**Counter-top greeter robot for buffet restaurants**

**Who and why**
- Pay-by-weight buffets want the weighing counter to greet guests, tell them the price and hand over a ticket without extra staff.
- The product is an egg-shaped robot with a screen for a face. Its head turns and nods. Its body holds a speaker and a ticket printer.
- Each robot is ordered by one restaurant and carries that restaurant's name, emblem and costume. We build 60 a year.

**Targets**
- Body at most 320 mm across; height at most 700 mm, dressed; mass at most 5.5 kg.
- Visible screen at least 6 inches, touch-operated.
- Head turns 40° each way at 50°/s. The face looks up by 5° to 25°, at 40°/s.
- Speech is clear at 1 m, and short spoken replies are understood.
- Standing free, it stays up under a 5 N finger press at mid-screen. Fixed down, it survives a 30 N shove at the screen's top.
- Powered gaps are too narrow for a finger or stay above 25 mm.
- Staff change paper from the guest's side, without tools.

**Must fit**
- Four M6 counter bolts on a 100 mm circle.
- Paper rolls 58 mm wide, 50 mm across.
- Scale: RS-232, round three-pin plug.
- Supply: 12 V DC, 36 W steady, 5.5 x 2.1 mm plug. One switch cuts everything.

**Environment**
- Indoors, up to 35 °C, with splashes, crumbs and daily wiping.

**Cost**
- Parts and outside work: EUR 1,400 each. Tooling: EUR 4,000 in all.

**Making**
- A small workshop with machine tools, sheet-metal equipment and an assembly bench. Local suppliers cover casting, moulding, printing, machining, cutting, gears, electronics and finishing.

---

**What the counter asks of it**

Two loads matter. A finger presses the screen with 5 N many times a day, and now and then a guest shoves the head with 30 N. The screen's top edge is about 553 mm above the counter, so the shove makes 30 x 0.553 = 16.6 N m at the foot.

Ballast alone can't hold that. An egg 275 mm across has a flat underside of about 143 mm, so the foot ring is 140 mm. Over its 70 mm radius, 16.6 N m needs 237 N, or 24 kg, against a limit of 5.5 kg. So the ballast serves only the finger, and the counter bolts take the shove. One steel disc does both jobs: 130 mm across and 10 mm thick, it weighs about 1.0 kg and carries the four M6 threads.

**Turning the head, not the egg**

A turntable under the egg would also turn the face. It would carry the ticket slot away from the guest too, and put a bearing between the frame and the counter bolts. So the body stands still, and a neck pans and tilts the head.

The shove puts 30 x 0.2 = 6 N m on the pan bearings. A head mounted straight on a servo's output would put this on the servo's spline and block the centre line. Instead, a hollow shaft runs in two 20 x 32 x 7 mm ball bearings, 25 mm apart. The lower one sees 6 / 0.025 = 240 N and the upper one 270 N, far below their static rating of about 2 kN. The servo stands beside the shaft and drives it through two 40-tooth, module 1 gears. The 14 mm bore stays free for cables.

**Where the head should nod**

The tilt axis lies inside the head, 61 mm below the screen's centre. A finger at the window's top edge then has a lever of 106 mm and asks 0.53 N m. A standard servo on 6 V gives 0.58 N m running and 1.75 N m stalled. An axis 30 mm lower, in the neck below the head, would raise the demand to 0.68 N m.

Gravity asks less. If the head's whole 0.8 kg lay at the glass, it would need 0.8 x 9.81 x 0.0425 = 0.33 N m with the face level. With the face 30° up, gravity can add up to 0.8 x 9.81 x 0.061 x sin 30° = 0.24 N m to the finger's 0.53 N m. That is more than the running torque, so a press there draws on the stall torque for a moment.

The pan drive gives 0.52 N m after its gears. A finger at the window's side edge asks 5 x 0.075 = 0.38 N m. The same servo therefore serves both axes.

The controller allows 45° of pan each way and lets the face look up by 0° to 30°. Hard stops lie 5° beyond in pan and about 3.4° beyond in tilt.

**Closing the neck to fingers**

The collar's top is a 34 mm radius barrel round the tilt axis, and the head's opening follows it 1 mm away, so the gap stays under 2 mm at every angle. Where the 52 mm collar enters the egg's 54 mm hole, the gap is also 1 mm. Between the egg and the head or barrel above it, at least 26 mm remains throughout. A bow tie on the neck would leave a gap that the chin closes as it nods. The bow is therefore glued to the chin and moves with it; cut from 3 mm soft foam and 18 mm high, it fits below the window.

**A frame inside an egg**

The covers could carry the head, but the shove would then pass through painted seams and small plastic screws. A steel frame carries it instead: four bent channels of 22 x 9 x 2 mm stand on the disc and carry two shelves and an aluminium neck deck. A welded frame would need a fixture and straightening; these parts come flat from the laser, bend on the brake and screw together.

The weak section is the tab at the foot of each post. A shove from the front makes 30 x 0.537 = 16.1 N m there. Over the 48 mm between post rows, that is about 168 N on each of two posts. In 1.5 mm sheet, the edge of the screw's nut would lie 5.8 mm from the middle of the post's wall, and the tab's bend would see 168 x 5.8 / 5.25 = 186 MPa. Soft sheet can yield from 140 MPa, so the posts are 2 mm thick: 168 x 5.55 / 9.33 = 100 MPa. With the head turned, a diagonal shove can put 16.1 x √(1/0.096² + 1/0.152²) = 198 N on one post, or 118 MPa.

**Covers at 60 a year**

Moulds for eight cover pieces would exceed the tooling limit. Thermoforming is cheaper to tool, but can't form the niche, the bosses and the lips in one piece. The covers are therefore sintered in PA12 with 2.5 mm walls, then painted gloss for wiping; the large shells are also filled and sanded. The process allows bosses, undercut lips and the ticket funnel without extra parts.

**Ticket, voice and paper behind one hatch**

The ticket leaves through a niche 120 mm wide, whose floor slopes at 37° toward the guest. The same floor carries 36 speaker holes of 3 mm. Behind them are water-repellent cloth, a foam gasket and a closed box with a 40 mm, 3 W speaker. The microphones sit in the head, away from the speaker.

A top-loading printer would have the neck deck in its way. We buy a front-loading one, behind a hatch 172 mm wide. The hatch weighs about 0.25 kg, and with its mass some 120 mm from the hinge it needs 0.3 N m when open. A bought 0.5 N m torque hinge holds it at any angle. Magnets keep it shut, and finger lips in the niche open it.

**Neck parts**

The pan housing, shaft and yoke are machined from 6061-T6. At this volume, bar and block cost less than casting patterns, and the bearing seats need machining anyway. The two tilt pivots are 7075-T6, because the one that takes the servo's spline has thin walls. The gears are hobbed acetal, which runs quietly without grease. Servos, bearings, hinge, 7 inch display, computer, printer and fasteners are bought.

**Power and wires**

An outside adapter keeps mains voltage out of the egg. In steady use the printer takes 14.4 W, the servos at most 9.6 W, the computer and display 5.5 W and the speaker 3 W. With converters at 90%, the inlet sees 14.4 + 18.1 / 0.9 = 34.5 W. Short peaks reach 5 A, so the adapter is a 5 A one.

One loom of 13 fine wires crosses the neck through the shaft's bore. It is tied to the yoke 14 mm below the tilt axis, where the tilt servo's lead joins it, and both cross the joint in one 104 mm bow. The servos have no slip clutch. If their rail draws more than 1.2 A for some tenths of a second, the computer backs off or cuts it.

**Putting it together and opening it again**

Disc, tray and posts come first, then the loaded shelves. The neck spindle is built on its deck at the bench. The tilt bearings are pressed into the empty yoke before its servo goes in. The head's face, with display and computer, goes on as one unit. The front cover and hatch follow, then the rear covers, which come off with six screws on the body and, once the bonnet is off, four on the head. Name plate, sign and costume go on last, so robots can be built before the customer's artwork arrives.

**Check against the brief**

- Body width: met, 275 mm of 320 mm.
- Height: met, about 580 mm bare and 622 mm at most with the bonnet's ties, of 700 mm.
- Mass: estimated at 4.2 to 4.8 kg, of which dress and paper are about 0.15 kg; to be weighed.
- Screen: met, 150 x 90 mm visible, 6.9 inches for the 6 asked. Touch through the 1 mm cover glass is to be tested.
- Head travel: met, 45° each way and 0° to 30° up, for 40° and 5° to 25°. Speeds are set to 60 and 45°/s; to be timed.
- Speech and hearing: to be tested in a full restaurant.
- Finger press, free-standing: met by calculation. At 4.2 kg it tips at 4.2 x 9.81 x 0.07 / 0.5 = 5.8 N at mid-screen with the face level. At the window's top only 5.3 N is left, so units that guests touch should be bolted down. At 4.8 kg and with the face 20° up, it takes about 7.3 N at mid-screen.
- 30 N shove: missed at both drives. It makes 3.2 N m at the tilt axis, more than the servo's stall torque, so the head is forced back to its stops through the servo's gears. The tilt drive needs a slip clutch that holds the 0.77 N m of press and gravity and slips below 1.75 N m. Its type and its place beside the servo are still to be worked out; the yoke may grow, and after a slip the controller must find the face's angle again at a stop. At the screen's top corner the shove also makes 30 x 0.075 = 2.25 N m about the pan axis, above that drive's 1.58 N m, so it needs a clutch too, set between 0.38 and 1.58 N m. The shove is to be tested with both clutches in place.
- Finger gaps: met at under 2 mm or at least 26 mm. Bow tie and chin move as one, so no gap closes between them.
- Paper change from the front without tools: met; hatch and printer door open by hand.
- Counter bolts, paper and supply plug: met, with M6 threads on a 100 mm circle, a well for 58 x 50 mm rolls and a 5.5 x 2.1 mm socket. The scale's socket is a three-pin GX12; the buyer has yet to confirm size and pin order. The 36 W isn't shown: the budget's 34.5 W assumes 90% converters and omits the amplifier's loss. The draw must be measured; if it exceeds 36 W, the head must keep still during printing. One rocker switch cuts everything.
- Environment: whether the computer stays below 80 °C, where it slows down, is to be worked out, then tested in a 35 °C room. The paint can be wiped, but the card sign needs a waterproof film, and splashes and crumbs at the open niche and the rear vents are to be tested.
- Cost: not costed; quotes must be summed against EUR 1,400 and EUR 4,000 before release. Sintered covers and flat sheet parts serve the tooling limit, and one servo type serves the parts limit.

Two weak spots remain. The pan gears' centre distance can scatter by more than their backlash, so some pairs will need fitting by hand until the deck gets slots for the servo's screws and a wider opening for its case. The four tray screws clamp plastic without sleeves and may loosen as it creeps. So may the counter bolts, which clamp the tray and its rubber ring; both need metal sleeves. The model doesn't yet have these sleeves, the slots, the wider opening or either drive's slip clutch.

design.py (build123d, millimetres) builds the pieces and their assembly, and ends with product, the parts list, where each made piece names the folder of its shop programs. Its other words: bodies: what moves as one, the first standing still; joins: how the copies of a body hold; joints: a tree, each at 0 in the pose drawn; after: joints that move first; holds_by: the pair that keeps a setting, or hand, or load; stops: copies that meet at the end of a range; couples: gears, screws, belts and cables; order: each copy with the way it comes from, and how far; show: about six seconds of the product at work; slings: cloth or cord fast to two bodies; in_place: wound, tied or threaded where it sits; yearly: how many are made in a year; spec: the ratings, loads, sizes and flows of such a product; aside: pushed off its place meanwhile; drives: what moves each axis; harnesses: wires and cables with their ends, holds and runs, cut to length. Part 1 of 3:

FILE: design.py
"""Egg-shaped restaurant greeter: a screen head that pans and tilts, over a body with speaker and ticket printer."""
import math
from functools import cache

from build123d import *


UP = (Align.CENTER, Align.CENTER, Align.MIN)
DOWN = (Align.CENTER, Align.CENTER, Align.MAX)
SIDES = (-1, 1)
FAR = 400
M3_CLEAR, M4_CLEAR = 3.4, 4.5
CLINCH_HOLE, STANDOFF_HOLE = 5.4, 4.2  # self-clinching M4 nut; M3 and M2.5 standoffs
PILOT, PILOT_DEEP, BOSS = 2.3, 9, 7  # for 2.9 thread-forming screws
WELL, WELL_WALL = 7, 1.75  # sunk screw seats
WALL = 2.5
LIP_T, LIP_H, LIP_PLAY = 1.5, 4, 0.5

# Egg
EGG_R, EGG_HALF, EGG_Z = 137.5, 205, 177
NECK_HOLE = 54
SEAM = 1
HATCH_W, HATCH_LOW, HATCH_TOP, HATCH_EDGE = 172, 36, 250, 2
NICHE_W = 120
CHUTE_Y, CHUTE_Z, CHUTE_SLOPE, CHUTE_END = -118, 231, 37, 30.5  # the ticket chute, from its lower corners
ROOF_Y, ROOF_Z, ROOF_END = -111, 260, 12.5
FUNNEL_Y, FUNNEL_LOW, FUNNEL_TOP = -69, 246.5, 256  # its mouth, before the printer's outlet
GRIP_X, GRIP_ROOF, GRIP_Y, GRIP_TOP = 35, 276, -95, 255  # finger pockets over the niche, and the hatch's lips in them
GRILLE_ROWS, GRILLE_PITCH, GRILLE_FIRST, GRILLE_HOLE = (10, 12, 14), 7.2, 9.5, 3
EYE_X, EYE_Z, EYE_L, EYE_W, EYE_SLANT = -32, 292, 10, 3.5, 65  # small slot beside the sign
BODY_SCREWS = [(101, 60), (125, 190), (64, 345)]  # x, z
LOW_FIX, TOP_FIX = (68, -28, 27), (61, -45, 306)  # the front shell on tray and deck
BAY_W, BAY_H, BAY_Z = 96, 48, 92  # port bay, with 16 for a finger all round the scale plug's ring
VENT_L, VENT_W, VENT_PITCH, VENT_ROWS, VENT_Z = 28, 2.5, 7, 5, (145, 280)

# Base
FOOT_OD, FOOT_ID, FOOT_T = 140, 120, 3
TRAY_LOW, TRAY_FLOOR, TRAY_TOP, TRAY_LIP_R = 2, 6, 14, 79.7
TRAY_SCREW_R, TRAY_SINK, TRAY_ACCESS = 30, 1.5, 8.5
COUNTER_PCD, M6_CLEAR = 100, 6.6  # four M6 threads for bolts through the counter: unbolted, 5.3 N at the window's top can tip it
DISC_D, DISC_T = 130, 10
DISC_TOP = TRAY_FLOOR + DISC_T

# Frame
SHEET = 1  # bent with an inside radius of one thickness
DECK_Z, DECK_T, DECK_W, DECK_REAR, DECK_CORNER, DECK_DROP = 322, 2, 136, 58, 24, 24
DECK_TOP = DECK_Z + DECK_T
FIX_SLOT = 6
LEAD_NOTCH = (30, 44, 12)  # x, y, width
POST_X, POST_Y, POST_W, POST_D, POST_T = 38, 24, 22, 9, 2
POST_H = DECK_Z - DISC_TOP
TAB_L, TAB_W, TAB_HOLE, TAB_GAP = 18, 14, 10.5, 4.5
TONGUE_X, TONGUE_W, TONGUE_L, TONGUE_HOLE = 7, 4, 4, 4.7  # two on each post clock it in the disc
SHELF_PLAY, SHELF_DROP, SHELF_SCREW = 0.2, 17, 10
SHELF_W = 2 * (POST_X - SHELF_PLAY)
LOW_SHELF = (60, -70, 90)  # top face, front and rear end
TOP_SHELF = (170, -62, 36)
GROMMET_AT, GROMMET_HOLE, GROMMET_BORE, GROMMET_OD, GROMMET_F = (-23, 22), 12, 8, 16, 2
PORT_Y, PORT_W, PORT_H, PORT_FOOT, PORT_FIX = 95, 102, 60, 22, (24, 81)
SWITCH_X, SWITCH_HOLE, JACK_X, SCALE_X, SOCKET_HOLE, SOCKET_FLATS = -32, 20, -8, 24, 12.2, 11
SWITCH_KEY, PORT_PLAY = (2, 10.7), 0.2  # the rib that stops the switch turning: width, reach from the axis
JACK_L, JACK_TAG, TAG_L, SCALE_PINS_R, SCALE_BACK = 14, 3, 4.5, 2.7, 10
SWITCH_DEEP, SWITCH_TAB, ROCKER_R, ROCKER_TIP = 14, 3.5, 8.3, 10

# Hatch, speaker and printer
HINGE_Y, HINGE_Z, HATCH_OPEN, FIXED_SLOPE, MOVING_SLOPE = -95, 58, 80, 47, 63  # the leaves rise backward and forward
HINGE_L, HINGE_LEAF, HINGE_T, HINGE_R, HINGE_PIN, HINGE_SPLIT, HINGE_PLAY = 40, 20, 5, 5.5, 5, 24.8, 0.2  # torque hinge, 0.5 N m against the hatch's 0.3
HINGE_HOLES = [(s * 12.5, 12.5) for s in SIDES]
INSERT_D, INSERT_L, SUNK_HEAD = 5, 6, 2.24 * 4  # M4 heat-set insert; ISO 10642 M4
NOSE_W, NOSE_DROP, PAD_W, HATCH_RIB = 36, 3.5, 46, (7, 140)  # the bracket's nose stops the hatch's pad; rib depth and top
SOLE_W, SOLE_H, SOLE_REAR = 64, 11, -44  # the hinge bracket's foot
SOLE_SCREWS = [(s * 28, y) for s in SIDES for y in (-64, -49)]
MAGNET_D, MAGNET_T, MAGNET_AT, LUG_W, LUG_T = 3, 2, (73, -97, 240), 8, 4  # two pairs of 2 N: with the hinge, a finger pulls 6 N
BRIDGE_X, BRIDGE_Z = 50, (165, 90)  # tie bridges in the hatch
SPEAKER_W, SPEAKER_CUT, SPEAKER_PITCH, SPEAKER_FLANGE, SPEAKER_UP, SPEAKER_SUNK = 40, 37, 33, 0.8, 5.5, 9
BOX_HALF, BOX_NOSE, BOX_FRONT, BOX_KNEE, BOX_REAR, BOX_DEEP, BOX_WALL = 52, 24, -17, -2, 28, 40, 2
BOX_SCREWS = [(s * 56.5, y) for s in SIDES for y in (8, 23)]
BOX_LEAD_X, SPEAKER_TAG = 40, (3, 17.7, -9)
BOX_EAR = 11  # under the chute's face
GASKET_T, GASKET_GAP, GASKET_OVER = 3, 2, 0.5  # foam, squeezed by a third
MESH_T = 0.5  # water-repellent speaker cloth under the grille
ROLL_D, ROLL_W, ROLL_AT, ROLL_PLAY = 50, 57.5, (-33, 35), 2  # 58 mm receipt roll; y, z of its well in the printer
RAMP_SLOPE, FLARE_Y, FLARE_W = 25, (-58, -44), 68  # the well's mouth, which leads the roll in
PRINTER_W, PRINTER_H, PRINTER_FRONT, PRINTER_REAR = 72, 108, -66, -2
PRINTER_BACK = [(PRINTER_REAR, 62), (-24, 88), (-24, PRINTER_H)]  # y, z
DOOR_AT, DOOR_T, DOOR_TOP, DOOR_PLAY, DOOR_OPEN, OUTLET = (-62, 7), 4, 80, 0.5, 90, 2  # y, z of its hinge
DOOR_GRIP, DOOR_GRIP_Z, PLATEN_Y, PLATEN_D = (30, 14, 8), 62, -56, 8
PRINTER_SCREWS = [(s * 26, y) for s in SIDES for y in (-52, -10)]
PRINTER_SOCKET = (20, 50, 3)  # x, z, height

# Servo: standard size, 25-tooth spline
SERVO_L, SERVO_W, SERVO_EARS, SERVO_EAR_T, SERVO_AX = 40.4, 20, 54.5, 2.5, 10.1
SERVO_UP, SERVO_DOWN, SERVO_COLLAR, SERVO_TIP, SERVO_THREAD, SERVO_LEAD = 10, 26.7, 11.6, 15.4, 5.2, -22.7
SERVO_MID = SERVO_AX - SERVO_L / 2
SERVO_HOLES = [(SERVO_MID + a * 49.5 / 2, b * 5) for a in SIDES for b in SIDES]
SPLINE_D, SPLINE_ROOT, SPLINE_TEETH, SPLINE_PLAY = 5.9, 5.4, 25, 0.04
HORN_D, HORN_T, HORN_TOP, HORN_PCD = 20, 2.5, 16.9, 14

# Pan joint
PAN = 45
OVERTRAVEL = 5  # hard stops, past the controller's limits
PAN_BEARING = (20, 23.8, 32, 7)  # 6804: bore, inner ring, outside, width
LOW_BEARING_Z, BEARING_SPAN, WAVE_H, WAVE_PRESS = 325, 25, 1.6, 0.3
SHOULDER_Z = LOW_BEARING_Z + BEARING_SPAN + PAN_BEARING[3]
HOUSING_D, HOUSING_H, HOUSING_LAND = 38, 43, 27
HOUSING_FLANGE, HOUSING_FLANGE_T, HOUSING_PCD, HOUSING_SPIGOT, HOUSING_SPIGOT_H = 56, 6, 47, 36, 1.8
NOTCH_DEEP, STOP_PIN, STOP_PIN_L, STOP_PIN_Z = 8, 5, 12, 363
SHAFT_LOW, SHAFT_TOP, SHAFT_BORE, SHAFT_NECK = 297, 398, 14, 23.5
SHAFT_FLANGE, SHAFT_FLANGE_T, SHAFT_THREAD, SHAFT_SPIGOT, SHAFT_SPIGOT_H = 31, 10, 6.5, 17, 1.5
KEY_W, KEY_L, KEY_SINK, KEY_RISE, KEY_Z = 3, 16, 1.8, 1.4, 312  # DIN 6885 A 3 x 3, as deep as the hollow shaft allows
CLIP_T, CLIP_GROOVE, CLIP_SLOT = 1.2, 19, 1.3  # DIN 471 for 20
GEAR_M, GEAR_TEETH, GEAR_W, BACKLASH = 1, 40, 12, 0.1
GEAR_HUB, GEAR_HUB_H, GEAR_BORE, HORN_SINK, HORN_EYE = 30, 11, 20, 3, 7
GEAR_TIP = GEAR_M * (GEAR_TEETH + 2)
CENTRES = GEAR_M * GEAR_TEETH
GEAR_Z = DECK_TOP + SERVO_EAR_T - HORN_TOP + HORN_SINK - GEAR_W
CLIP_Z = (LOW_BEARING_Z, GEAR_Z)  # each circlip's upper face
LEAD_IN, SLIP, SEAT_PRESS, JOURNAL_PRESS = 0.4, 0.05, 0.02, 0.01  # upper bearing: seat N7, journal m5
SEAT_SLIDE, JOURNAL_SLIDE, SPACER_PLAY = 0.02, 0.015, 0.2  # the lower one slides under its wave washer: seat G7, journal g6
BEARING_SPACER = (SHAFT_NECK, PAN_BEARING[0] + 2 * SLIP, BEARING_SPAN - PAN_BEARING[3] - SPACER_PLAY)  # outside, bore, length

# Tilt joint
TILT_Z = 439
LEAN, TILT_UP, TILT_DOWN = 20, 10, 20  # the face looks up by LEAN
MID_LEAN = LEAN + (TILT_UP - TILT_DOWN) / 2
TILT_BEARING = (8, 9.4, 12, 3.5)  # MF128
TILT_RIM, TILT_RIM_T = 13.6, 0.8
TILT_SEAT, TILT_JOURNAL = 11.99, 7.99  # seat M7, pressed; journal g6, sliding, kept in by the bracket's arms
YOKE_W, YOKE_IN, YOKE_OUT, YOKE_FOOT_IN, YOKE_FOOT_OUT, YOKE_BASE_T = 22, 21.5, 26.5, 16, 20, 5
YOKE_TALL, YOKE_KNEE_IN, YOKE_KNEE_OUT, YOKE_R, SPOT_D, SPOT_DEEP = 40, -20, -23, 3, 8, 1
YOKE_LOW = SHAFT_TOP - TILT_Z
YOKE_SCREWS = [(a * 10, b * 6.5) for a in SIDES for b in SIDES]
FLANGE_THREADS = [(y, x) for x, y in YOKE_SCREWS]
YOKE_TIE, YOKE_TIE_LEAN = (6, -14), 15  # y, z; under the axis, so that the loom crosses the joint in one long bow
SPACER_L, STOP_R, SLEEVE_D, SLEEVE_L, TILT_OVERTRAVEL = 10, 20, 6, 8, 2
STOP_AT = (STOP_R * math.sin(math.radians(MID_LEAN)), STOP_R * math.cos(math.radians(MID_LEAN)))
TILT_SERVO_X = YOKE_IN - SPACER_L - SERVO_EAR_T
PIVOT_X = YOKE_OUT + TILT_RIM_T  # its shoulder, on the inner ring
PIVOT_JOURNAL, PIVOT_COLLAR, PIVOT_COLLAR_T, PIVOT_D, PIVOT_T, PIVOT_PCD = 6, 9.2, 0.7, 22, 4, 15.5
PIVOT_SPIGOT, PIVOT_SPLINE, PIVOT_RELIEF, IDLE_JOURNAL = 8, 4, 6, 4
PIVOT_ANGLES = (90, 180, 270)
BRACKET_T, BRACKET_Y, BRACKET_LOW, BRACKET_TOP, BRACKET_R = 2, 17, -14, 26, 14
BRACKET_X = PIVOT_X + PIVOT_COLLAR_T + PIVOT_T
BRACKET_SCREWS = [(s * 20, z) for s in SIDES for z in (-7, 19)]
BRACKET_TIE, BRACKET_TIE_LEAN = (28, 18), 30  # the loom lies along the arm's sloping edge
NECK_D, NECK_LOW = 52, 370
BARREL_R, BARREL_W, BARREL_EDGE, BARREL_TOP = 34, 82, 13, 5  # the collar's round top, mostly
COLLAR_SCREW_X, COLLAR_SCREW_Z, COLLAR_RIB, COLLAR_SLIT = 17, 383, 9.5, 0.8

# Head: x across, y back from the face, z up from the screen's centre
HEAD_W, HEAD_H, HEAD_R, HEAD_EDGE = 246, 146, 41, 7
HEAD_D, HEAD_BACK_EDGE, HEAD_SPLIT = 84, 30, 34
AXIS_BACK, AXIS_DOWN = 42.5, 61
WINDOW_W, WINDOW_H, WINDOW_R = 150, 90, 12
LCD_W, LCD_H, LCD_T, GLASS_T, TAPE_T = 165, 100, 5, 1, 0.5  # 7 inch module
LCD_BACK = WALL + TAPE_T + GLASS_T + LCD_T
FRAME_Y, FRAME_T, FRAME_RIM = LCD_BACK + GASKET_GAP, 2, 5
FRAME_SCREWS = [(a * 52, b * 57) for a in SIDES for b in SIDES]
HEAD_SCREWS = [(a * 105, b * 50) for a in SIDES for b in SIDES]
MIC_X, MIC_Y, MIC_D, MIC_H, MIC_PORT, BOOT_D, BOOT_H, BOOT_FLOOR = 72, 22, 6, 2.7, 1.5, 9, 5, 1.5
PI_L, PI_W, PI_T, PI_X, PI_Y, PI_Z = 85, 56, 1.5, -96, 17, -30
PI_HOLES = [(x, y) for x in (3.5, 61.5) for y in (3.5, 52.5)]  # Raspberry Pi HAT pattern, 58 x 49
HAT_L, HAT_GAP, HAT_NOTCH = 65, 11, (6, 19)
DSI_AT, DSI_H, LCD_SOCKET_Z, LCD_SOCKET_H = 3.5, 5.5, -40, 5
CHIP_AT, CHIP_H = (29, 32.5), 2.4
SINK_W, SINK_H, SINK_BASE, SINK_FIN, SINK_SLOTS = 28, 6, 1.5, 1, 6
THERMAL_PAD = (30, 30, 5)  # squeezed by a fifth between the computer's underside and the display frame
PCB_T = 1.6
POWER_W, POWER_L, POWER_Y, STANDOFF_L = 70, 100, 10, 8
POWER_HOLES = [(a * 29, b * 45) for a in SIDES for b in SIDES]
NECK_NETS = ("+5V", "GND", "+6V_TILT", "GND", "PAN", "PRINT", "STATUS", "SCALE_TX", "SCALE_RX", "STALL", "DRIVE_OFF", "AUDIO", "AUDIO_RTN")

# Dress
BADGE_Y, BADGE_Z, BADGE_LEAN = -122, 279, 21
PLATE_X, PLATE_W, PLATE_H = 10, 90, 22
SIGN_Y, SIGN_Z, SIGN_LEAN, SIGN_T, SIGN_FOOT = -109, 305, 30, 0.5, -18  # a flat card that stands over the name plate
SIGN_BOWL, SIGN_BOWL_R, SIGN_CORNER, SIGN_NOOK = 16, 44, 2.5, 1
SCROLLS = [(53.5, 9.5, 6.5), (49, -1, 5.5)]  # x, y and radius, on both sides
STOVE = [(-51, -4.5), (51, -4.5), (51, 14), (45.5, 25), (48, 30.5), (41.5, 31), (44, 48), (50, 55.5), (25, 62.5), (6, 56.5), (-6, 56.5), (-7.5, 52.5),
         (-14, 52.5), (-20, 49), (-30.5, 46), (-30.5, 40), (-45.5, 35), (-43, 29.5), (-51, 14)]  # the emblem's outline over the bowl
SIGN_PAD_D, SIGN_PAD_T, SIGN_PAD_UP = 25, 2, 7  # foam tape, which takes up the belly's curve
BOW = [(0, 2.5), (6, 2.5), (16, 7), (39, 9), (46, 4), (39, -8), (31, -9.5), (6, -2.5), (0, -2.5)]  # one wing
BOW_Z, BOW_T = -56, 3  # soft foam on the chin, below the window, so that no gap closes on a finger
# The bonnet is one gathered ruffle, round the face and on under the chin. Its sections run from the front hem to the rear one,
# as (back from the face, out from the head's rim)
CROWN_PUFF = [(7, -1), (8, 6.5), (15, 11), (28, 12), (42, 10), (49, 6), (51, -1)]
TEMPLE_PUFF = [(8, -1), (9, 5), (16, 9), (28, 10), (42, 9), (49, 5), (51, -1)]
BROW_PUFF = [(1, -8), (-5, -3.5), (-1, 5), (12, 9.5), (34, 10), (48, 6), (51, -1)]  # drawn over the face's upper left corner
EAR_PUFF = [(7, -1), (7, 6), (13, 11.5), (26, 13), (42, 11), (51, 6), (53, -1)]
CHEEK_PUFF = [(8, -1), (8, 6), (14, 11), (28, 11.5), (42, 9), (50, 5), (52, -1)]
JAW_PUFF = [(13, -1), (10, 10), (16, 22), (34, 25), (54, 19), (64, 8), (62, -2)]
CHIN_PUFF = [(16, 4), (13, 17), (19, 33), (42, 36), (66, 29), (79, 14), (73, -1)]
NECK_PUFF = [(19, 13), (16, 29), (25, 46), (52, 43), (77, 31), (87, 15), (79, 2)]
BUNCH_PUFF = [(18, 11), (14, 32), (23, 55), (50, 44), (75, 30), (85, 15), (78, 2)]  # hangs over the cord, on the left
THROAT_PUFF = [(19, 24), (15, 38), (23, 50.5), (58, 39), (86, 28), (93, 15), (83, 4)]
HEAD_RIM = 2 * (HEAD_W + HEAD_H) - (8 - 2 * math.pi) * HEAD_R
RUFFLE = sorted([(-314, BUNCH_PUFF), (-124, BROW_PUFF), (-104, BROW_PUFF), (105, TEMPLE_PUFF), (130, TEMPLE_PUFF), (320, NECK_PUFF),  # by the run along the rim from the crown
                 *[(s * run, puff) for s in SIDES for run, puff in ((70, CROWN_PUFF), (160, EAR_PUFF), (225, CHEEK_PUFF), (242, CHEEK_PUFF),
                                                                    (275, JAW_PUFF), (302, CHIN_PUFF), (342, THROAT_PUFF))]])
FOLDS, FOLD_DEEP, PUFF_BLEND = 51, 8, 5  # the gathers; the run over which one section blends into the next
BONNET_TIES = [[(-12, 77, 83), (-43, 79, 92), (-60, 81, 106), (-80, 83, 117), (-99, 89, 121), (-110, 99, 121), (-116, 110, 117)],
               [(-8, 77, 83), (15, 79, 93), (40, 82, 102), (67, 86, 112), (79, 89, 110), (86, 96, 103)]]  # x, lower and upper edge
CLOTH, CLOTH_PRESS, CLOTH_NECK = 2, 0.2, 420  # two plies, gathered; the top of the neck opening
CORD_Z, CORD_D, SWAG_D, THREAD_D = 380, 3, 2.6, 1.4  # its turn round the collar
SWAG, SWAG_FROM = [(-19, -30, 383.5), (1, -38, 384.5), (19, -33, 383)], 20  # the slack in front, and the angle at which it leaves the turn
WRAP_D, WRAP, END_AT, END_D = 5.5, (0.21, 0.53), (-48, -27, 381.5), 6.5  # the wrapped sliding knot, by its share of the swag; the bead at the cord's end
KNOT_AT, KNOT_D = (19, -50, 387.5), 5  # the charms hang from this knot
STRAW, SIEVE_D, MAT_D, WEAVE = 2.4, 27, 26, 14  # thickness of a coil, two sizes across, bindings round each
NAPKIN, NAPKIN_AT, NAPKIN_TURN = (15, 12, 2.5), (1, 1), -40
POT_D, POT_H, RING_D, RING_WIRE, BEAD_D, BEAD_TURN = 14, 6, 12.5, 1.5, 4, 240

# Places
HEAD = Pos(0, 0, TILT_Z) * Rot(-LEAN, 0, 0) * Pos(0, -AXIS_BACK, AXIS_DOWN)
CHUTE = Pos(0, CHUTE_Y, CHUTE_Z) * Rot(CHUTE_SLOPE, 0, 0)
ROOF = Pos(0, ROOF_Y, ROOF_Z) * Rot(-CHUTE_SLOPE, 0, 0)
BADGE = Pos(0, BADGE_Y, BADGE_Z) * Rot(90 - BADGE_LEAN, 0, 0)
SIGN = Pos(PLATE_X, SIGN_Y, SIGN_Z) * Rot(90 - SIGN_LEAN, 0, 0)
SIEVE, MAT, RING = Pos(4.5, -52, 378.5) * Rot(60, 0, 0), Pos(24, -58, 393) * Rot(0, 0, 30) * Rot(54, 0, 0), Pos(20, -58, 377.5) * Rot(65, 0, 0)
TO_BACK, TO_FRONT, TO_FLOOR = Rot(-90, 0, 0), Rot(90, 0, 0), Rot(180, 0, 0)
TO_SIDE = {1: Rot(0, 90, 0), -1: Rot(0, 0, 180) * Rot(0, 90, 0)}
SPEAKER = CHUTE * Pos(0, SPEAKER_UP, -SPEAKER_SUNK) * Rot(0, 0, 90)
MAGNETS = [Pos(s * MAGNET_AT[0], *MAGNET_AT[1:]) for s in SIDES]
HINGE = Pos(0, HINGE_Y, HINGE_Z)
FIXED_LEAF, MOVING_LEAF = HINGE * Rot(FIXED_SLOPE, 0, 0), HINGE * Rot(-MOVING_SLOPE, 0, 0) * Rot(0, 0, 180)
PRINTER = Pos(0, 0, TOP_SHELF[0])
SPINDLE = Rot(0, 0, -90)  # key and stop pin face left
PAN_SERVO = Pos(0, CENTRES, DECK_TOP + SERVO_EAR_T) * TO_FLOOR
TILT_SERVO = Pos(TILT_SERVO_X, 0, TILT_Z) * TO_SIDE[1]
POWER = Pos(0, POWER_Y, LOW_SHELF[0] - SHEET + STANDOFF_L)
PI = HEAD * Location(Plane((PI_X, PI_Y, PI_Z), x_dir=(0, 0, 1), z_dir=(0, 1, 0)))
SWITCH, JACK, SCALE_PORT = (Pos(x, PORT_Y, BAY_Z) * TO_BACK for x in (SWITCH_X, JACK_X, SCALE_X))
POSTS = [Pos(a * POST_X, b * POST_Y, DISC_TOP) * Rot(0, 0, 90 - 90 * a) for a in SIDES for b in SIDES]
POST_FEET = [(a * (POST_X + TAB_HOLE), b * POST_Y) for a in SIDES for b in SIDES]
POST_TONGUES = [(a * (POST_X + TONGUE_X), b * POST_Y + c * (POST_W - POST_T) / 2) for a in SIDES for b in SIDES for c in SIDES]


def across(y):
    """The x-z plane at y; a positive extrusion goes toward the front."""
    return Plane.XZ.offset(-y)


def polar(r, degrees):
    return r * math.cos(math.radians(degrees)), r * math.sin(math.radians(degrees))


def belly_y(x, z):
    """The inside of the egg's front wall."""
    return -math.sqrt((EGG_R - WALL) ** 2 * (1 - ((z - EGG_Z) / (EGG_HALF - WALL)) ** 2) - x * x)


def block(x0=-FAR, x1=FAR, y0=-FAR, y1=FAR, z0=-FAR, z1=2 * FAR):
    return Solid.make_box(x1 - x0, y1 - y0, z1 - z0, Plane((x0, y0, z0)))


def folded(plane, points, t):
    """The section of a bent sheet along its middle line."""
    with BuildSketch(plane) as section:
        with BuildLine():
            FilletPolyline(*points, radius=1.5 * t)
        trace(line_width=t)
    return section.sketch


def half_section(points):
    """The (r, z) outline of a round piece."""
    with BuildSketch(Plane.XZ) as section:
        Polygon(*points, align=None)
    return section.sketch


# ---------------------------------------------------------------- body

@cache
def egg(inset=0.0):
    with BuildPart() as solid:
        with BuildSketch(Plane.YZ):
            with Locations((0, EGG_Z)):
                Ellipse(EGG_HALF - inset, EGG_R - inset, rotation=90)
                Rectangle(FAR, 2 * FAR, align=(Align.MIN, Align.CENTER), mode=Mode.INTERSECT)
        revolve(axis=Axis.Z)
    return solid.part


def niche(grow=0.0):
    """The wedge between the ticket chute and its roof, the funnel from the printer behind it, and a finger pocket over each end."""
    chute, roof = ([tuple((place * Pos(0, y, 0)).position)[1:] for y in (-EGG_R / 2, end)] for place, end in ((CHUTE, CHUTE_END), (ROOF, ROOF_END)))
    with BuildPart() as room:
        with BuildSketch(Plane.YZ):
            Polygon(*chute, (FUNNEL_Y, FUNNEL_LOW), (FUNNEL_Y, FUNNEL_TOP), *reversed(roof), align=None)
            if grow:
                offset(amount=grow, kind=Kind.INTERSECTION)
        extrude(amount=NICHE_W / 2 + grow, both=True)
        for s in SIDES:
            pocket = block(*sorted((s * (GRIP_X - grow), s * (NICHE_W / 2 + grow))), y1=FUNNEL_Y - WALL + grow, z0=HATCH_TOP + SEAM, z1=GRIP_ROOF + grow)
            add(pocket if grow else pocket & egg(WALL + LIP_PLAY))
        add(block(y1=FUNNEL_Y), mode=Mode.INTERSECT)
    return room.part


@cache
def belly():
    """The front half of the egg with its niche; front shell and hatch are cut from it."""
    with BuildPart() as skin:
        add(egg())
        add(egg(WALL) - niche(WALL), mode=Mode.SUBTRACT)
        add(block(y1=0, z0=TRAY_TOP), mode=Mode.INTERSECT)
        add(niche(), mode=Mode.SUBTRACT)
    return skin.part


def make_body_front():
    edge = HATCH_W / 2 + SEAM
    with BuildPart() as shell:
        for y, inset, reach in ((0, WALL / 2, LIP_H), (LIP_H, WALL + LIP_PLAY, LIP_H)):  # lip that locates the rear shell
            with BuildSketch(across(y)):
                with Locations((0, EGG_Z)):
                    Ellipse(EGG_R - inset, EGG_HALF - inset)
                    Ellipse(EGG_R - WALL - LIP_PLAY - LIP_T, EGG_HALF - WALL - LIP_PLAY - LIP_T, mode=Mode.SUBTRACT)
                with Locations((0, LOW_FIX[2])):
                    Rectangle(FAR, NECK_LOW - LOW_FIX[2] - 2 * LIP_H, align=(Align.CENTER, Align.MIN), mode=Mode.INTERSECT)
            extrude(amount=reach)
        seats = [(s * x, y, z) for s in SIDES for x, y, z in (*[(x, 0, z) for x, z in BODY_SCREWS], LOW_FIX, TOP_FIX)]
        for seat in seats:  # screw bosses
            add(Solid.make_cylinder(BOSS / 2, EGG_R, Plane(seat, z_dir=(0, -1, 0))) & egg(1))
        for magnet in MAGNETS:  # lugs that the hatch shuts against
            with BuildSketch(Plane(magnet.position, x_dir=(0, 1, 0), z_dir=(1, 0, 0))):
                rise = HATCH_TOP + 2 * SEAM - MAGNET_AT[2]
                Polygon((0, -LUG_W / 2), (LUG_T, -LUG_W / 2), (LUG_T, rise + LUG_W), (-3 * LUG_T, rise + LUG_W), (-3 * LUG_T, rise), (0, rise), align=None)
            add(extrude(amount=LUG_W / 2, both=True, mode=Mode.PRIVATE) & egg(1))
        add(belly() - block(-edge, edge, z0=HATCH_LOW - SEAM, z1=HATCH_TOP + SEAM))
        with Locations(*[magnet * TO_BACK for magnet in MAGNETS]):
            Cylinder(MAGNET_D / 2 + 0.1, MAGNET_T, align=UP, mode=Mode.SUBTRACT)
        with Locations(*[Pos(seat) * TO_FRONT for seat in seats]):
            Cylinder(PILOT / 2, PILOT_DEEP, align=UP, mode=Mode.SUBTRACT)
        with Locations((0, 0, NECK_LOW)):
            Cylinder(NECK_HOLE / 2, NECK_HOLE, align=UP, rotation=(0, 0, 90), mode=Mode.SUBTRACT)
        with BuildSketch(across(GRIP_Y)):
            with Locations((EYE_X, EYE_Z)):
                SlotOverall(EYE_L, EYE_W, rotation=EYE_SLANT)
        extrude(amount=EGG_R, mode=Mode.SUBTRACT)
    return shell.part


def make_body_rear():
    seats = [(s * x, z) for s in SIDES for x, z in BODY_SCREWS]
    with BuildPart() as shell:
        with BuildSketch(across(-1)):
            with Locations(*seats):
                Circle(WELL / 2 + WELL_WALL)
        wells = extrude(amount=-FAR, mode=Mode.PRIVATE)
        with BuildSketch(across(PORT_Y + SEAM)):
            with Locations((0, BAY_Z)):
                RectangleRounded(BAY_W + 2 * WALL, BAY_H + 2 * WALL, 8 + WALL)
        bay = extrude(amount=-FAR, mode=Mode.PRIVATE)
        add(egg())
        add(egg(WALL) - wells - bay, mode=Mode.SUBTRACT)
        add(block(y0=0, z0=TRAY_TOP), mode=Mode.INTERSECT)
        with Locations((0, 0, NECK_LOW)):
            Cylinder(NECK_HOLE / 2, NECK_HOLE, align=UP, rotation=(0, 0, -90), mode=Mode.SUBTRACT)
        with Locations(*[Pos(x, WALL, z) * TO_BACK for x, z in seats]):
            Cylinder(WELL / 2, EGG_R, align=UP, mode=Mode.SUBTRACT)
            Cylinder(M3_CLEAR / 2, 4 * WALL, mode=Mode.SUBTRACT)
        with BuildSketch(across(PORT_Y)):
            with Locations((0, BAY_Z)):
                RectangleRounded(BAY_W, BAY_H, 8)
            with Locations(*[(0, z) for z in VENT_Z]):
                with GridLocations(VENT_L + VENT_PITCH, VENT_PITCH, 2, VENT_ROWS):
                    SlotOverall(VENT_L, VENT_W)
        extrude(amount=-EGG_R, mode=Mode.SUBTRACT)
    return shell.part


def bridge_at(z):
    """A tie bridge's place on the hatch, with z pointing inward."""
    y = belly_y(BRIDGE_X, z)
    return Location(Plane((BRIDGE_X, y, z), x_dir=(-y, BRIDGE_X, 0), z_dir=(-BRIDGE_X, -y, (EGG_Z - z) * (EGG_R / EGG_HALF) ** 2)))


def hinge_room(leaf):
    """Seats for the two inserts under a hinge leaf, and a relief in which the barrel turns."""
    with BuildPart() as room:
        with Locations(*[leaf * Pos(x, y, -HINGE_R) for x, y in HINGE_HOLES]):
            Cylinder(INSERT_D / 2, INSERT_L + 0.5, align=DOWN)
        with Locations(HINGE * TO_SIDE[1]):
            Cylinder(HINGE_R + LIP_PLAY, PAD_W)
    return room.part


def hatch_blank():
    """The part of the egg between the hatch's seams, with its upper edge rounded."""
    with BuildPart() as blank:
        with BuildSketch(Plane.YZ) as section:
            with Locations((0, EGG_Z)):
                Ellipse(EGG_HALF + SLIP, EGG_R + SLIP, rotation=90)
            with Locations((0, HATCH_LOW)):
                Rectangle(FAR, HATCH_TOP - HATCH_LOW, align=Align.MIN, mode=Mode.INTERSECT)
            fillet(section.vertices().group_by(Axis.Y)[-1].sort_by(Axis.X)[-1], HATCH_EDGE)
        revolve(axis=Axis.Z)
        add(block(-HATCH_W / 2, HATCH_W / 2), mode=Mode.INTERSECT)
    return blank.part


def make_hatch():
    rib, rib_top = HATCH_RIB
    with BuildPart() as hatch:
        add(MOVING_LEAF * block(-PAD_W / 2, PAD_W / 2, y1=HINGE_LEAF + 1, z1=-HINGE_R))  # pad for the hinge
        for s in SIDES:  # ribs that lead its torque into the skin
            add(block(*sorted((s * PAD_W / 2, s * (PAD_W / 2 - WALL))), y1=HINGE_Y - HINGE_R, z0=HINGE_Z, z1=rib_top) - egg(WALL + rib))
        add(HINGE * Rot(-HATCH_OPEN, 0, 0) * block(y0=0, z0=-NOSE_DROP), mode=Mode.SUBTRACT)  # the heel, which stops under the hinge bracket
        with Locations(*[magnet * TO_FRONT for magnet in MAGNETS]):
            Cylinder(BOSS / 2, 2 * LUG_W, align=UP)
            Cylinder(MAGNET_D / 2 + 0.1, MAGNET_T, align=UP, mode=Mode.SUBTRACT)
        add(egg(1) & block(z0=HATCH_LOW), mode=Mode.INTERSECT)
        add(belly() & hatch_blank())
        add(block(-NICHE_W / 2 - WALL, NICHE_W / 2 + WALL, y0=(GRIP_Y + FUNNEL_Y) / 2, z0=HATCH_TOP - 1.5 * SEAM), mode=Mode.SUBTRACT)  # room to swing
        with BuildSketch(across(GRIP_Y)) as lips:  # a finger hooks over these to open it
            with Locations(*[(s * (GRIP_X + NICHE_W / 2) / 2, GRIP_TOP) for s in SIDES]):
                Rectangle(NICHE_W / 2 - GRIP_X - 4 * SEAM, GRIP_TOP - FUNNEL_LOW - SEAM, align=(Align.CENTER, Align.MAX))
            fillet(lips.vertices().group_by(Axis.Y)[-1], WALL)
        extrude(amount=-WALL)
        add(hinge_room(MOVING_LEAF), mode=Mode.SUBTRACT)
        with Locations(*[CHUTE * Pos(x, y, -BOX_EAR) for x, y in BOX_SCREWS]):
            Cylinder(BOSS / 2, BOX_EAR - 1, align=UP)
            Cylinder(PILOT / 2, PILOT_DEEP - 1, align=UP, mode=Mode.SUBTRACT)
        with Locations(*[bridge_at(z) for z in BRIDGE_Z]):
            with Locations((0, 0, -1)):
                Box(4, 10, 5.5, align=UP)
            with Locations((0, 0, 0.5)):
                Box(4, 5, 2, align=UP, mode=Mode.SUBTRACT)
        with BuildSketch(Plane(CHUTE)):
            for row, count in enumerate(GRILLE_ROWS):
                with Locations((0, GRILLE_FIRST + row * GRILLE_PITCH)):
                    with GridLocations(GRILLE_PITCH, 0, count, 1):
                        Circle(GRILLE_HOLE / 2)
        extrude(amount=-WALL, mode=Mode.SUBTRACT)
    return hatch.part


def make_base_tray():
    x, y, z = LOW_FIX
    with BuildPart() as tray:
        add(egg() & block(z0=TRAY_LOW, z1=TRAY_TOP))
        with Locations((0, 0, TRAY_TOP)):
            Cylinder(TRAY_LIP_R, LIP_H, align=UP)
        inside = TRAY_LIP_R - 2
        revolve(half_section([(0, TRAY_FLOOR), (DISC_D / 2 + LIP_PLAY, TRAY_FLOOR), (DISC_D / 2 + LIP_PLAY, TRAY_FLOOR + 1.5), (inside - 4, TRAY_FLOOR + 1.5),
                              (inside, TRAY_TOP - WALL), (inside, z), (0, z)]), Axis.Z, mode=Mode.SUBTRACT)
        with BuildSketch(across(y)):  # ears for the front shell
            with Locations(*[(s * x, z) for s in SIDES]):
                Rectangle(BOSS + 2, z - TRAY_FLOOR - 1, align=(Align.CENTER, Align.MAX))
                Circle(BOSS / 2 + 1)
                Circle(M3_CLEAR / 2, mode=Mode.SUBTRACT)
        extrude(amount=-WALL)
        with BuildSketch():
            Circle(FOOT_OD / 2 + LIP_PLAY)
            Circle(FOOT_ID / 2 - LIP_PLAY, mode=Mode.SUBTRACT)
        extrude(amount=FOOT_T, mode=Mode.SUBTRACT)
        with Locations(Pos(0, 0, TRAY_LOW) * TO_FLOOR):
            with PolarLocations(TRAY_SCREW_R, 4):
                CounterBoreHole(M4_CLEAR / 2, M4_CLEAR, TRAY_SINK)
        with BuildSketch():
            with PolarLocations(COUNTER_PCD / 2, 4):
                Circle(M6_CLEAR / 2)
            with Locations(*POST_FEET):  # for the heads of the posts' screws
                Circle(TRAY_ACCESS / 2)
        extrude(amount=TRAY_FLOOR, mode=Mode.SUBTRACT)
    return tray.part


def make_foot_ring():
    with BuildPart() as ring:
        Cylinder(FOOT_OD / 2, FOOT_T, align=UP)
        Hole(FOOT_ID / 2)
    return ring.part


# ---------------------------------------------------------------- frame

def make_base_disc():
    with BuildPart() as disc:
        Cylinder(DISC_D / 2, DISC_T, align=UP)
        with PolarLocations(TRAY_SCREW_R, 4):
            Hole(4 / 2)  # M4
        with PolarLocations(COUNTER_PCD / 2, 4):
            Hole(6 / 2)  # M6, for the bolts through the counter
        with Locations(*POST_FEET):
            Hole(M4_CLEAR / 2)
        with Locations(*POST_TONGUES):
            Hole(TONGUE_HOLE / 2)
    return disc.part


def make_post():
    mid, side = POST_T / 2, (POST_W - POST_T) / 2
    with BuildPart() as post:
        extrude(folded(Plane.XY.offset(TAB_GAP), [(POST_D, -side), (mid, -side), (mid, side), (POST_D, side)], POST_T), POST_H - 2 * TAB_GAP, dir=(0, 0, 1))
        extrude(folded(Plane.XZ, [(TAB_L, mid), (mid, mid), (mid, POST_H - mid), (TAB_L, POST_H - mid)], POST_T), TAB_W / 2, both=True)
        with BuildSketch(across(side), across(-side)):
            with Locations((TONGUE_X, TAB_GAP)):
                SlotOverall(2 * (TAB_GAP + TONGUE_L), TONGUE_W, rotation=90)
        extrude(amount=mid, both=True)
        with Locations((TAB_HOLE, 0, 0), (TAB_HOLE, 0, POST_H)):
            Cylinder(CLINCH_HOLE / 2, 4 * POST_T, mode=Mode.SUBTRACT)
        with Locations(*[Pos(0, 0, shelf[0] - SHELF_SCREW - DISC_TOP) * TO_SIDE[1] for shelf in (LOW_SHELF, TOP_SHELF)]):
            Cylinder(M4_CLEAR / 2, 4 * POST_T, mode=Mode.SUBTRACT)
    return post.part


def shelf_channel(front, rear):
    """A shelf with its top face on z = 0 and two flanges for the posts."""
    side = (SHELF_W - SHEET) / 2
    with BuildPart() as channel:
        extrude(folded(across(front), [(-side, -SHELF_DROP), (-side, -SHEET / 2), (side, -SHEET / 2), (side, -SHELF_DROP)], SHEET), rear - front, dir=(0, 1, 0))
        with Locations(*[Pos(0, s * POST_Y, -SHELF_SCREW) * TO_SIDE[1] for s in SIDES]):
            Cylinder(CLINCH_HOLE / 2, FAR, mode=Mode.SUBTRACT)
    return channel.part


def board_shelf_holes():
    with BuildSketch() as holes:
        with Locations(*[(x, y + POWER_Y) for x, y in POWER_HOLES]):
            Circle(STANDOFF_HOLE / 2)
        with Locations(*SOLE_SCREWS):
            Circle(M3_CLEAR / 2)
        with Locations(*[(s * PORT_FIX[0], PORT_FIX[1]) for s in SIDES]):
            Circle(M4_CLEAR / 2)
    return holes.sketch


def make_board_shelf():
    with BuildPart() as shelf:
        add(shelf_channel(*LOW_SHELF[1:]))
        extrude(board_shelf_holes(), -SHEET, mode=Mode.SUBTRACT)
    return shelf.part


def printer_shelf_holes():
    with BuildSketch() as holes:
        with Locations(GROMMET_AT):
            Circle(GROMMET_HOLE / 2)
        with Locations(*PRINTER_SCREWS):
            Circle(M3_CLEAR / 2)
    return holes.sketch


def make_printer_shelf():
    with BuildPart() as shelf:
        add(shelf_channel(*TOP_SHELF[1:]))
        extrude(printer_shelf_holes(), -SHEET, mode=Mode.SUBTRACT)
    return shelf.part


HOUSING_SCREWS = [polar(HOUSING_PCD / 2, 45 + 90 * k) for k in range(4)]
DECK_SCREWS = [(x, CENTRES + y) for x, y in SERVO_HOLES]


def deck_outline(front):
    """The deck seen from above, back from y = front."""
    x, y, wide = LEAD_NOTCH
    with BuildSketch() as flat:
        with Locations((0, front)):
            Rectangle(DECK_W, DECK_REAR - front, align=(Align.CENTER, Align.MIN))
        fillet(flat.vertices().group_by(Axis.Y)[-1], DECK_CORNER)
        with Locations((x, DECK_REAR)):
            SlotCenterToCenter(2 * (DECK_REAR - y), wide, rotation=90, mode=Mode.SUBTRACT)
        Circle(HOUSING_SPIGOT / 2 + 0.1, mode=Mode.SUBTRACT)
        with Locations((SERVO_MID, CENTRES)):
            RectangleRounded(SERVO_L + 0.5, SERVO_W + 0.5, 1, mode=Mode.SUBTRACT)
        with Locations(*POST_FEET, *HOUSING_SCREWS, *DECK_SCREWS):
            Circle(M4_CLEAR / 2, mode=Mode.SUBTRACT)
    return flat.sketch


def make_neck_deck():
    x, y, z = TOP_FIX
    with BuildPart() as deck:
        extrude(deck_outline(y + 3 * DECK_T), DECK_T)
        extrude(folded(Plane.YZ, [(y + DECK_T / 2, DECK_T - DECK_DROP), (y + DECK_T / 2, DECK_T / 2), (y + 3 * DECK_T, DECK_T / 2)], DECK_T), DECK_W / 2, both=True)
        with BuildSketch(across(y)):  # slots take up the height of shell and frame
            with Locations(*[(s * x, z - DECK_Z) for s in SIDES]):
                SlotOverall(FIX_SLOT, M3_CLEAR, rotation=90)
        extrude(amount=-DECK_T, mode=Mode.SUBTRACT)
    return deck.part


def port_holes():
    with BuildSketch() as holes:
        with Locations((JACK_X, 0), (SCALE_X, 0)):
            Circle(SOCKET_HOLE / 2)
        Rectangle(PORT_W, SOCKET_FLATS + PORT_PLAY, mode=Mode.INTERSECT)
        with Locations((SWITCH_X, 0)):
            Circle(SWITCH_HOLE / 2)
            Rectangle(SWITCH_KEY[0] + PORT_PLAY, SWITCH_KEY[1] + PORT_PLAY, align=(Align.CENTER, Align.MAX))
    return holes.sketch


def make_port_plate():
    with BuildPart() as plate:
        extrude(folded(Plane.YZ, [(PORT_Y - PORT_FOOT, SHEET / 2), (PORT_Y - SHEET / 2, SHEET / 2), (PORT_Y - SHEET / 2, PORT_H)], SHEET), PORT_W / 2, both=True)
        extrude(across(PORT_Y) * Pos(0, BAY_Z - LOW_SHELF[0]) * port_holes(), SHEET, mode=Mode.SUBTRACT)
        with Locations(*[(s * PORT_FIX[0], PORT_FIX[1]) for s in SIDES]):
            Hole(CLINCH_HOLE / 2)
    return plate.part


def make_hinge_bracket():
    top, front, _ = LOW_SHELF
    with BuildPart() as bracket:
        with BuildSketch(Plane.XY.offset(top)):
            with Locations((0, front)):
                RectangleRounded(SOLE_W, SOLE_REAR - front, BOSS / 2, align=(Align.CENTER, Align.MIN))
            with Locations((0, SOLE_REAR)):
                RectangleRounded(SOLE_W - 3 * BOSS, SOLE_REAR - front, BOSS, mode=Mode.SUBTRACT)
        extrude(amount=SOLE_H)
        add(block(-NOSE_W / 2, NOSE_W / 2, HINGE_Y + HINGE_R + 1, front, HINGE_Z - NOSE_DROP, top + SOLE_H))
        add(block(y0=front - LIP_PLAY, z1=top), mode=Mode.SUBTRACT)
        add(FIXED_LEAF * block(z0=-HINGE_R), mode=Mode.SUBTRACT)
        add(hinge_room(FIXED_LEAF), mode=Mode.SUBTRACT)
        with Locations(*[(x, y, top) for x, y in SOLE_SCREWS]):
            Cylinder(PILOT / 2, PILOT_DEEP + 0.5, align=UP, mode=Mode.SUBTRACT)
    return bracket.part


def box_outline(z, inset=0.0):
    half = [(BOX_NOSE, BOX_FRONT), (BOX_HALF, BOX_KNEE), (BOX_HALF, BOX_REAR)]
    with BuildSketch(Plane.XY.offset(z)) as outline:
        Polygon(*half, *[(-x, y) for x, y in reversed(half)], align=None)
        fillet(outline.vertices(), 4)
        if inset:
            offset(amount=-inset)
    return outline.sketch


def make_speaker_box():
    rim = -WALL - MESH_T - GASKET_GAP
    with BuildPart() as box:  # z = 0 is the chute's face
        extrude(box_outline(rim), -BOX_DEEP - rim)
        extrude(box_outline(-SPEAKER_SUNK, BOX_WALL), SPEAKER_SUNK, mode=Mode.SUBTRACT)
        extrude(box_outline(BOX_WALL - BOX_DEEP, BOX_WALL), BOX_DEEP - SPEAKER_SUNK - 2 * BOX_WALL, mode=Mode.SUBTRACT)
        with Locations((0, SPEAKER_UP, -SPEAKER_SUNK)):
            with GridLocations(SPEAKER_PITCH, SPEAKER_PITCH, 2, 2):
                Cylinder(BOSS / 2 - 0.4, PILOT_DEEP + 2, align=DOWN)
                Cylinder(PILOT / 2, PILOT_DEEP + 0.5, align=DOWN, mode=Mode.SUBTRACT)
            Cylinder(SPEAKER_CUT / 2, BOX_WALL, align=DOWN, mode=Mode.SUBTRACT)
        with BuildSketch(Plane.XY.offset(-BOX_EAR)):
            for x, y in BOX_SCREWS:
                with Locations(Pos(x, y) * Rot(0, 0, 0 if x > 0 else 180)):
                    Circle(BOSS / 2)
                    Rectangle(abs(x) - BOX_HALF + 1, BOSS, align=(Align.MAX, Align.CENTER))
                    Circle(M3_CLEAR / 2, mode=Mode.SUBTRACT)
        extrude(amount=-WALL)
        with Locations((BOX_LEAD_X, SPEAKER_UP, -BOX_DEEP)):  # the lead's hole, sealed with glue
            Cylinder(2, BOX_WALL, align=UP, mode=Mode.SUBTRACT)
    return box.part


def make_speaker_mesh():
    with BuildPart() as mesh:
        extrude(box_outline(0), MESH_T)
    return mesh.part


def make_speaker_gasket():
    with BuildPart() as gasket:
        extrude(box_outline(0, -GASKET_OVER), GASKET_T)
        extrude(box_outline(0, BOX_WALL + GASKET_OVER), GASKET_T, mode=Mode.SUBTRACT)
    return gasket.part


# ---------------------------------------------------------------- neck

def housing_profiles():
    """Outside and bore as (r, z), both from the top down; z = 0 lies on the deck."""
    c, seat, land, r = LEAD_IN, PAN_BEARING[2] / 2, HOUSING_LAND / 2, HOUSING_D / 2
    upper, lower = LOW_BEARING_Z + BEARING_SPAN - DECK_TOP, LOW_BEARING_Z + PAN_BEARING[3] + WAVE_H - DECK_TOP
    outside = [(r - c, HOUSING_H), (r, HOUSING_H - c), (r, HOUSING_FLANGE_T), (HOUSING_FLANGE / 2, HOUSING_FLANGE_T), (HOUSING_FLANGE / 2, 0),
               (HOUSING_SPIGOT / 2, 0), (HOUSING_SPIGOT / 2, c - HOUSING_SPIGOT_H), (HOUSING_SPIGOT / 2 - c, -HOUSING_SPIGOT_H)]
    bore = [(seat + c, HOUSING_H), (seat - SEAT_PRESS / 2, HOUSING_H - c), (seat - SEAT_PRESS / 2, upper), (land, upper), (land, lower),
            (seat + SEAT_SLIDE / 2, lower), (seat + SEAT_SLIDE / 2, c - HOUSING_SPIGOT_H), (seat + c, -HOUSING_SPIGOT_H)]
    return outside, bore


def stop_notch():
    """The sector that the shaft's stop pin sweeps."""
    with BuildSketch() as sector:
        Polygon((0, 0), *[polar(HOUSING_FLANGE / 2, -90 + k * (PAN + OVERTRAVEL)) for k in (-1, 0, 1)], align=None)
        offset(amount=STOP_PIN / 2, kind=Kind.INTERSECTION)
    return sector.sketch


def make_pan_housing():
    outside, bore = housing_profiles()
    with BuildPart() as housing:
        revolve(half_section(outside + bore[::-1]), Axis.Z)
        extrude(Pos(0, 0, HOUSING_H) * stop_notch(), -NOTCH_DEEP, mode=Mode.SUBTRACT)
        with Locations(*HOUSING_SCREWS):
            Hole(4 / 2)  # M4
    return housing.part


def shaft_profile():
    """The outside as (r, z) from the gear end up, without the circlips' grooves."""
    c, top, shoulder = LEAD_IN, SHAFT_TOP - SHAFT_LOW, SHOULDER_Z - SHAFT_LOW
    slide, press, seat = (PAN_BEARING[0] - JOURNAL_SLIDE) / 2, (PAN_BEARING[0] + JOURNAL_PRESS) / 2, shoulder - PAN_BEARING[3]
    spigot, gear, groove = (SHAFT_SPIGOT - SLIP) / 2, (GEAR_BORE - SLIP) / 2, LOW_BEARING_Z - SHAFT_LOW
    return [(gear - c, 0), (gear, c), (gear, groove - CLIP_SLOT), (slide, groove), (slide, seat - c), (press, seat), (press, shoulder),
            (SHAFT_NECK / 2, shoulder), (SHAFT_NECK / 2, top - SHAFT_FLANGE_T), (SHAFT_FLANGE / 2, top - SHAFT_FLANGE_T),
            (SHAFT_FLANGE / 2, top), (spigot, top), (spigot, top + SHAFT_SPIGOT_H - c), (spigot - c, top + SHAFT_SPIGOT_H)]

def make_pan_shaft():
    outside, bore = shaft_profile(), SHAFT_BORE / 2
    tip = outside[-1][1]
    with BuildPart() as shaft:
        revolve(half_section(outside + [(bore + LEAD_IN, tip), (bore, tip - LEAD_IN), (bore, LEAD_IN), (bore + LEAD_IN, 0)]), Axis.Z)
        with BuildSketch(*[Plane.XY.offset(z - SHAFT_LOW) for z in CLIP_Z]):
            Circle(SHAFT_NECK / 2)
            Circle(CLIP_GROOVE / 2, mode=Mode.SUBTRACT)
        extrude(amount=-CLIP_SLOT, mode=Mode.SUBTRACT)
        with BuildSketch(across(KEY_SINK - GEAR_BORE / 2)):  # keyway P9
            with Locations((0, KEY_Z - SHAFT_LOW)):
                SlotOverall(KEY_L, KEY_W - SEAT_PRESS, rotation=90)
        extrude(amount=KEY_W, mode=Mode.SUBTRACT)
        with Locations(Pos(0, 0, STOP_PIN_Z - SHAFT_LOW) * TO_FRONT):
            Cylinder((STOP_PIN - SEAT_PRESS) / 2, SHAFT_NECK, align=UP, mode=Mode.SUBTRACT)
        with Locations(*[(x, y, SHAFT_TOP - SHAFT_LOW) for x, y in FLANGE_THREADS]):
            Cylinder(3 / 2, SHAFT_THREAD, align=DOWN, mode=Mode.SUBTRACT)  # M3
            Cylinder(2.5 / 2, SHAFT_THREAD + 1, align=DOWN, mode=Mode.SUBTRACT)
    return shaft.part


def make_bearing_spacer():
    return make_sleeve(*BEARING_SPACER)  # the lower bearing stops on it


def gear_outline():
    """Involute teeth, 20 degrees."""
    pitch, root = CENTRES / 2, CENTRES / 2 - 1.25 * GEAR_M
    base = pitch * math.cos(math.radians(20))
    involute = lambda r: math.degrees(math.tan(math.acos(base / r)) - math.acos(base / r))
    half = lambda r: 90 / GEAR_TEETH - math.degrees(BACKLASH / 2 / pitch) + involute(pitch) - involute(max(r, base))
    radii = [root + (GEAR_TIP / 2 - root) * k / 4 for k in range(5)]
    with BuildSketch() as outline:
        with BuildLine():
            for k in range(GEAR_TEETH):
                at = 360 * k / GEAR_TEETH
                rise, fall = [polar(r, at - half(r)) for r in radii], [polar(r, at + half(r)) for r in reversed(radii)]
                add([Edge.make_spline(rise), Edge.make_line(rise[-1], fall[0]), Edge.make_spline(fall),
                     Edge.make_line(fall[-1], polar(root, at + 360 / GEAR_TEETH - half(root)))])
        make_face()
    return outline.sketch


def make_shaft_gear():
    with BuildPart() as gear:
        extrude(gear_outline(), GEAR_W, dir=(0, 0, 1))
        Cylinder(GEAR_HUB / 2, GEAR_W + GEAR_HUB_H, align=UP)
        Hole(GEAR_BORE / 2)
        chamfer(gear.edges().group_by(Axis.Z)[-1], LEAD_IN)
        Box(GEAR_BORE / 2 + KEY_RISE, KEY_W, GEAR_W + GEAR_HUB_H, align=(Align.MIN, Align.CENTER, Align.MIN), mode=Mode.SUBTRACT)  # keyway
    return gear.part


def make_servo_gear():
    with BuildPart() as gear:
        extrude(gear_outline(), GEAR_W, dir=(0, 0, 1))
        with Locations((0, 0, GEAR_W)):
            CounterBoreHole(HORN_EYE / 2, (HORN_D + SLIP) / 2, HORN_SINK)  # centres it on the horn
        with PolarLocations(HORN_PCD / 2, 4):
            Hole(M3_CLEAR / 2)
    return gear.part


def yoke_outline():
    """The fork seen from the front, about the tilt axis."""
    def side(s):
        return [(s * x, z) for x, z in ((YOKE_FOOT_OUT, YOKE_LOW), (YOKE_FOOT_OUT, YOKE_KNEE_OUT - YOKE_OUT + YOKE_FOOT_OUT), (YOKE_OUT, YOKE_KNEE_OUT),
                                        (YOKE_OUT, YOKE_TALL), (YOKE_IN, YOKE_TALL), (YOKE_IN, YOKE_KNEE_IN), (YOKE_FOOT_IN, YOKE_KNEE_IN - YOKE_IN + YOKE_FOOT_IN),
                                        (YOKE_FOOT_IN, YOKE_LOW + YOKE_BASE_T))]
    with BuildSketch() as outline:
        Polygon(*side(1), *reversed(side(-1)), align=None)
        fillet(outline.vertices().filter_by_position(Axis.Y, YOKE_LOW + 1, 0), YOKE_R)
    return outline.sketch


YOKE_SERVO_HOLES = [(y, -x) for x, y in SERVO_HOLES]


def make_yoke():
    with BuildPart() as yoke:
        extrude(Plane.XZ * yoke_outline(), YOKE_W / 2, both=True)
        with BuildSketch(Plane.YZ):
            Circle(TILT_SEAT / 2)
            with Locations(STOP_AT):
                Circle(3 / 2)  # M3, for the stop sleeves
        extrude(amount=YOKE_OUT, both=True, mode=Mode.SUBTRACT)
        with Locations(*[Pos(YOKE_OUT, y, z) * TO_SIDE[1] for y, z in YOKE_SERVO_HOLES]):
            CounterBoreHole(M4_CLEAR / 2, SPOT_D / 2, SPOT_DEEP, YOKE_OUT)
        with Locations(Pos(0, *YOKE_TIE) * TO_SIDE[-1]):
            Cylinder(M4_CLEAR / 2, YOKE_OUT, align=UP, mode=Mode.SUBTRACT)
        with BuildSketch(Plane.XY.offset(YOKE_LOW)):
            Circle(SHAFT_SPIGOT / 2)
            with Locations(*YOKE_SCREWS):
                Circle(M3_CLEAR / 2)
        extrude(amount=YOKE_BASE_T, mode=Mode.SUBTRACT)
    return yoke.part


def spline_points(play=0.0):
    return [polar(((SPLINE_ROOT if k % 2 else SPLINE_D) + play) / 2, 180 * k / SPLINE_TEETH) for k in range(2 * SPLINE_TEETH)]


def pivot_profile(journal):
    """The outside as (r, z) from the end of a journal of that length; z = 0 is the shoulder."""
    c, r, face = 0.3, TILT_JOURNAL / 2, PIVOT_COLLAR_T + PIVOT_T
    return [(r - c, -journal), (r, c - journal), (r, 0), (PIVOT_COLLAR / 2, 0), (PIVOT_COLLAR / 2, PIVOT_COLLAR_T), (PIVOT_D / 2, PIVOT_COLLAR_T),
            (PIVOT_D / 2, face), (PIVOT_SPIGOT / 2, face), (PIVOT_SPIGOT / 2, face + BRACKET_T - c), (PIVOT_SPIGOT / 2 - c, face + BRACKET_T)]


def pivot_blank(journal):
    outside = pivot_profile(journal)
    with BuildPart() as pivot:
        revolve(half_section([(0, outside[0][1]), *outside, (0, outside[-1][1])]), Axis.Z)
        with Locations(*[polar(PIVOT_PCD / 2, a) for a in PIVOT_ANGLES]):
            Hole(3 / 2)  # M3
    return pivot.part


def make_idle_pivot():
    return pivot_blank(IDLE_JOURNAL)


def make_tilt_pivot():
    with BuildPart() as pivot:  # journal and servo horn in one
        add(pivot_blank(PIVOT_JOURNAL))
        with BuildSketch(Plane.XY.offset(-PIVOT_JOURNAL)):
            Polygon(*spline_points(SPLINE_PLAY), align=None)  # 25-tooth servo spline, which floats in it along the axis
        extrude(amount=PIVOT_SPLINE, mode=Mode.SUBTRACT)
        with Locations((0, 0, PIVOT_SPLINE - PIVOT_JOURNAL)):  # the broach runs out into this bore
            Cylinder(PIVOT_RELIEF / 2, PIVOT_D, align=UP, mode=Mode.SUBTRACT)
    return pivot.part


def barrel(grow=0.0):
    """The collar's round top, about the tilt axis at the origin."""
    with BuildPart() as drum:
        Cylinder(BARREL_R + grow, BARREL_W + 2 * grow, rotation=(0, -90, 0))
        fillet(drum.edges().filter_by(GeomType.CIRCLE), BARREL_EDGE + grow)
    return drum.part


@cache
def collar():
    with BuildPart() as both:
        for inset, mode in ((0, Mode.ADD), (WALL, Mode.SUBTRACT)):
            add(Pos(0, 0, TILT_Z) * barrel(-inset), mode=mode)
            with Locations((0, 0, NECK_LOW)):
                Cylinder(NECK_D / 2 - inset, TILT_Z - NECK_LOW, align=UP, mode=mode)
        add(block(z0=TILT_Z + BARREL_TOP), mode=Mode.SUBTRACT)
        with Locations((0, 0, COLLAR_SCREW_Z)):  # the saddle that grips the shaft
            Cylinder(NECK_D / 2 - 1, COLLAR_RIB)
            Cylinder(SHAFT_NECK / 2, COLLAR_RIB, mode=Mode.SUBTRACT)
    return both.part


def make_collar_front():
    with BuildPart() as half:
        add(collar() & block(y1=-COLLAR_SLIT / 2))
        with Locations(*[Pos(s * COLLAR_SCREW_X, 0, COLLAR_SCREW_Z) * TO_FRONT for s in SIDES]):
            Cylinder(PILOT / 2, PILOT_DEEP, align=UP, mode=Mode.SUBTRACT)
    return half.part


def make_collar_rear():
    with BuildPart() as half:
        add(collar() & block(y0=COLLAR_SLIT / 2))
        with Locations(*[Pos(s * COLLAR_SCREW_X, WALL, COLLAR_SCREW_Z) * TO_BACK for s in SIDES]):
            Cylinder(WELL / 2 - 0.3, NECK_D, align=UP, mode=Mode.SUBTRACT)
            Cylinder(M3_CLEAR / 2, 4 * WALL, mode=Mode.SUBTRACT)
    return half.part


# ---------------------------------------------------------------- head

def head_outline(y, inset=0.0):
    with BuildSketch(across(y)) as outline:
        RectangleRounded(HEAD_W - 2 * inset, HEAD_H - 2 * inset, HEAD_R - inset)
    return outline.sketch


@cache
def head_form(inset=0.0):
    with BuildPart() as form:
        extrude(head_outline(inset, inset), 2 * inset - HEAD_D)
        fillet(form.edges().group_by(Axis.Y)[-1], HEAD_BACK_EDGE - inset)
        fillet(form.edges().group_by(Axis.Y)[0], HEAD_EDGE - inset)
    return form.part


def neck_opening():
    return Pos(0, AXIS_BACK, -AXIS_DOWN) * barrel(1)
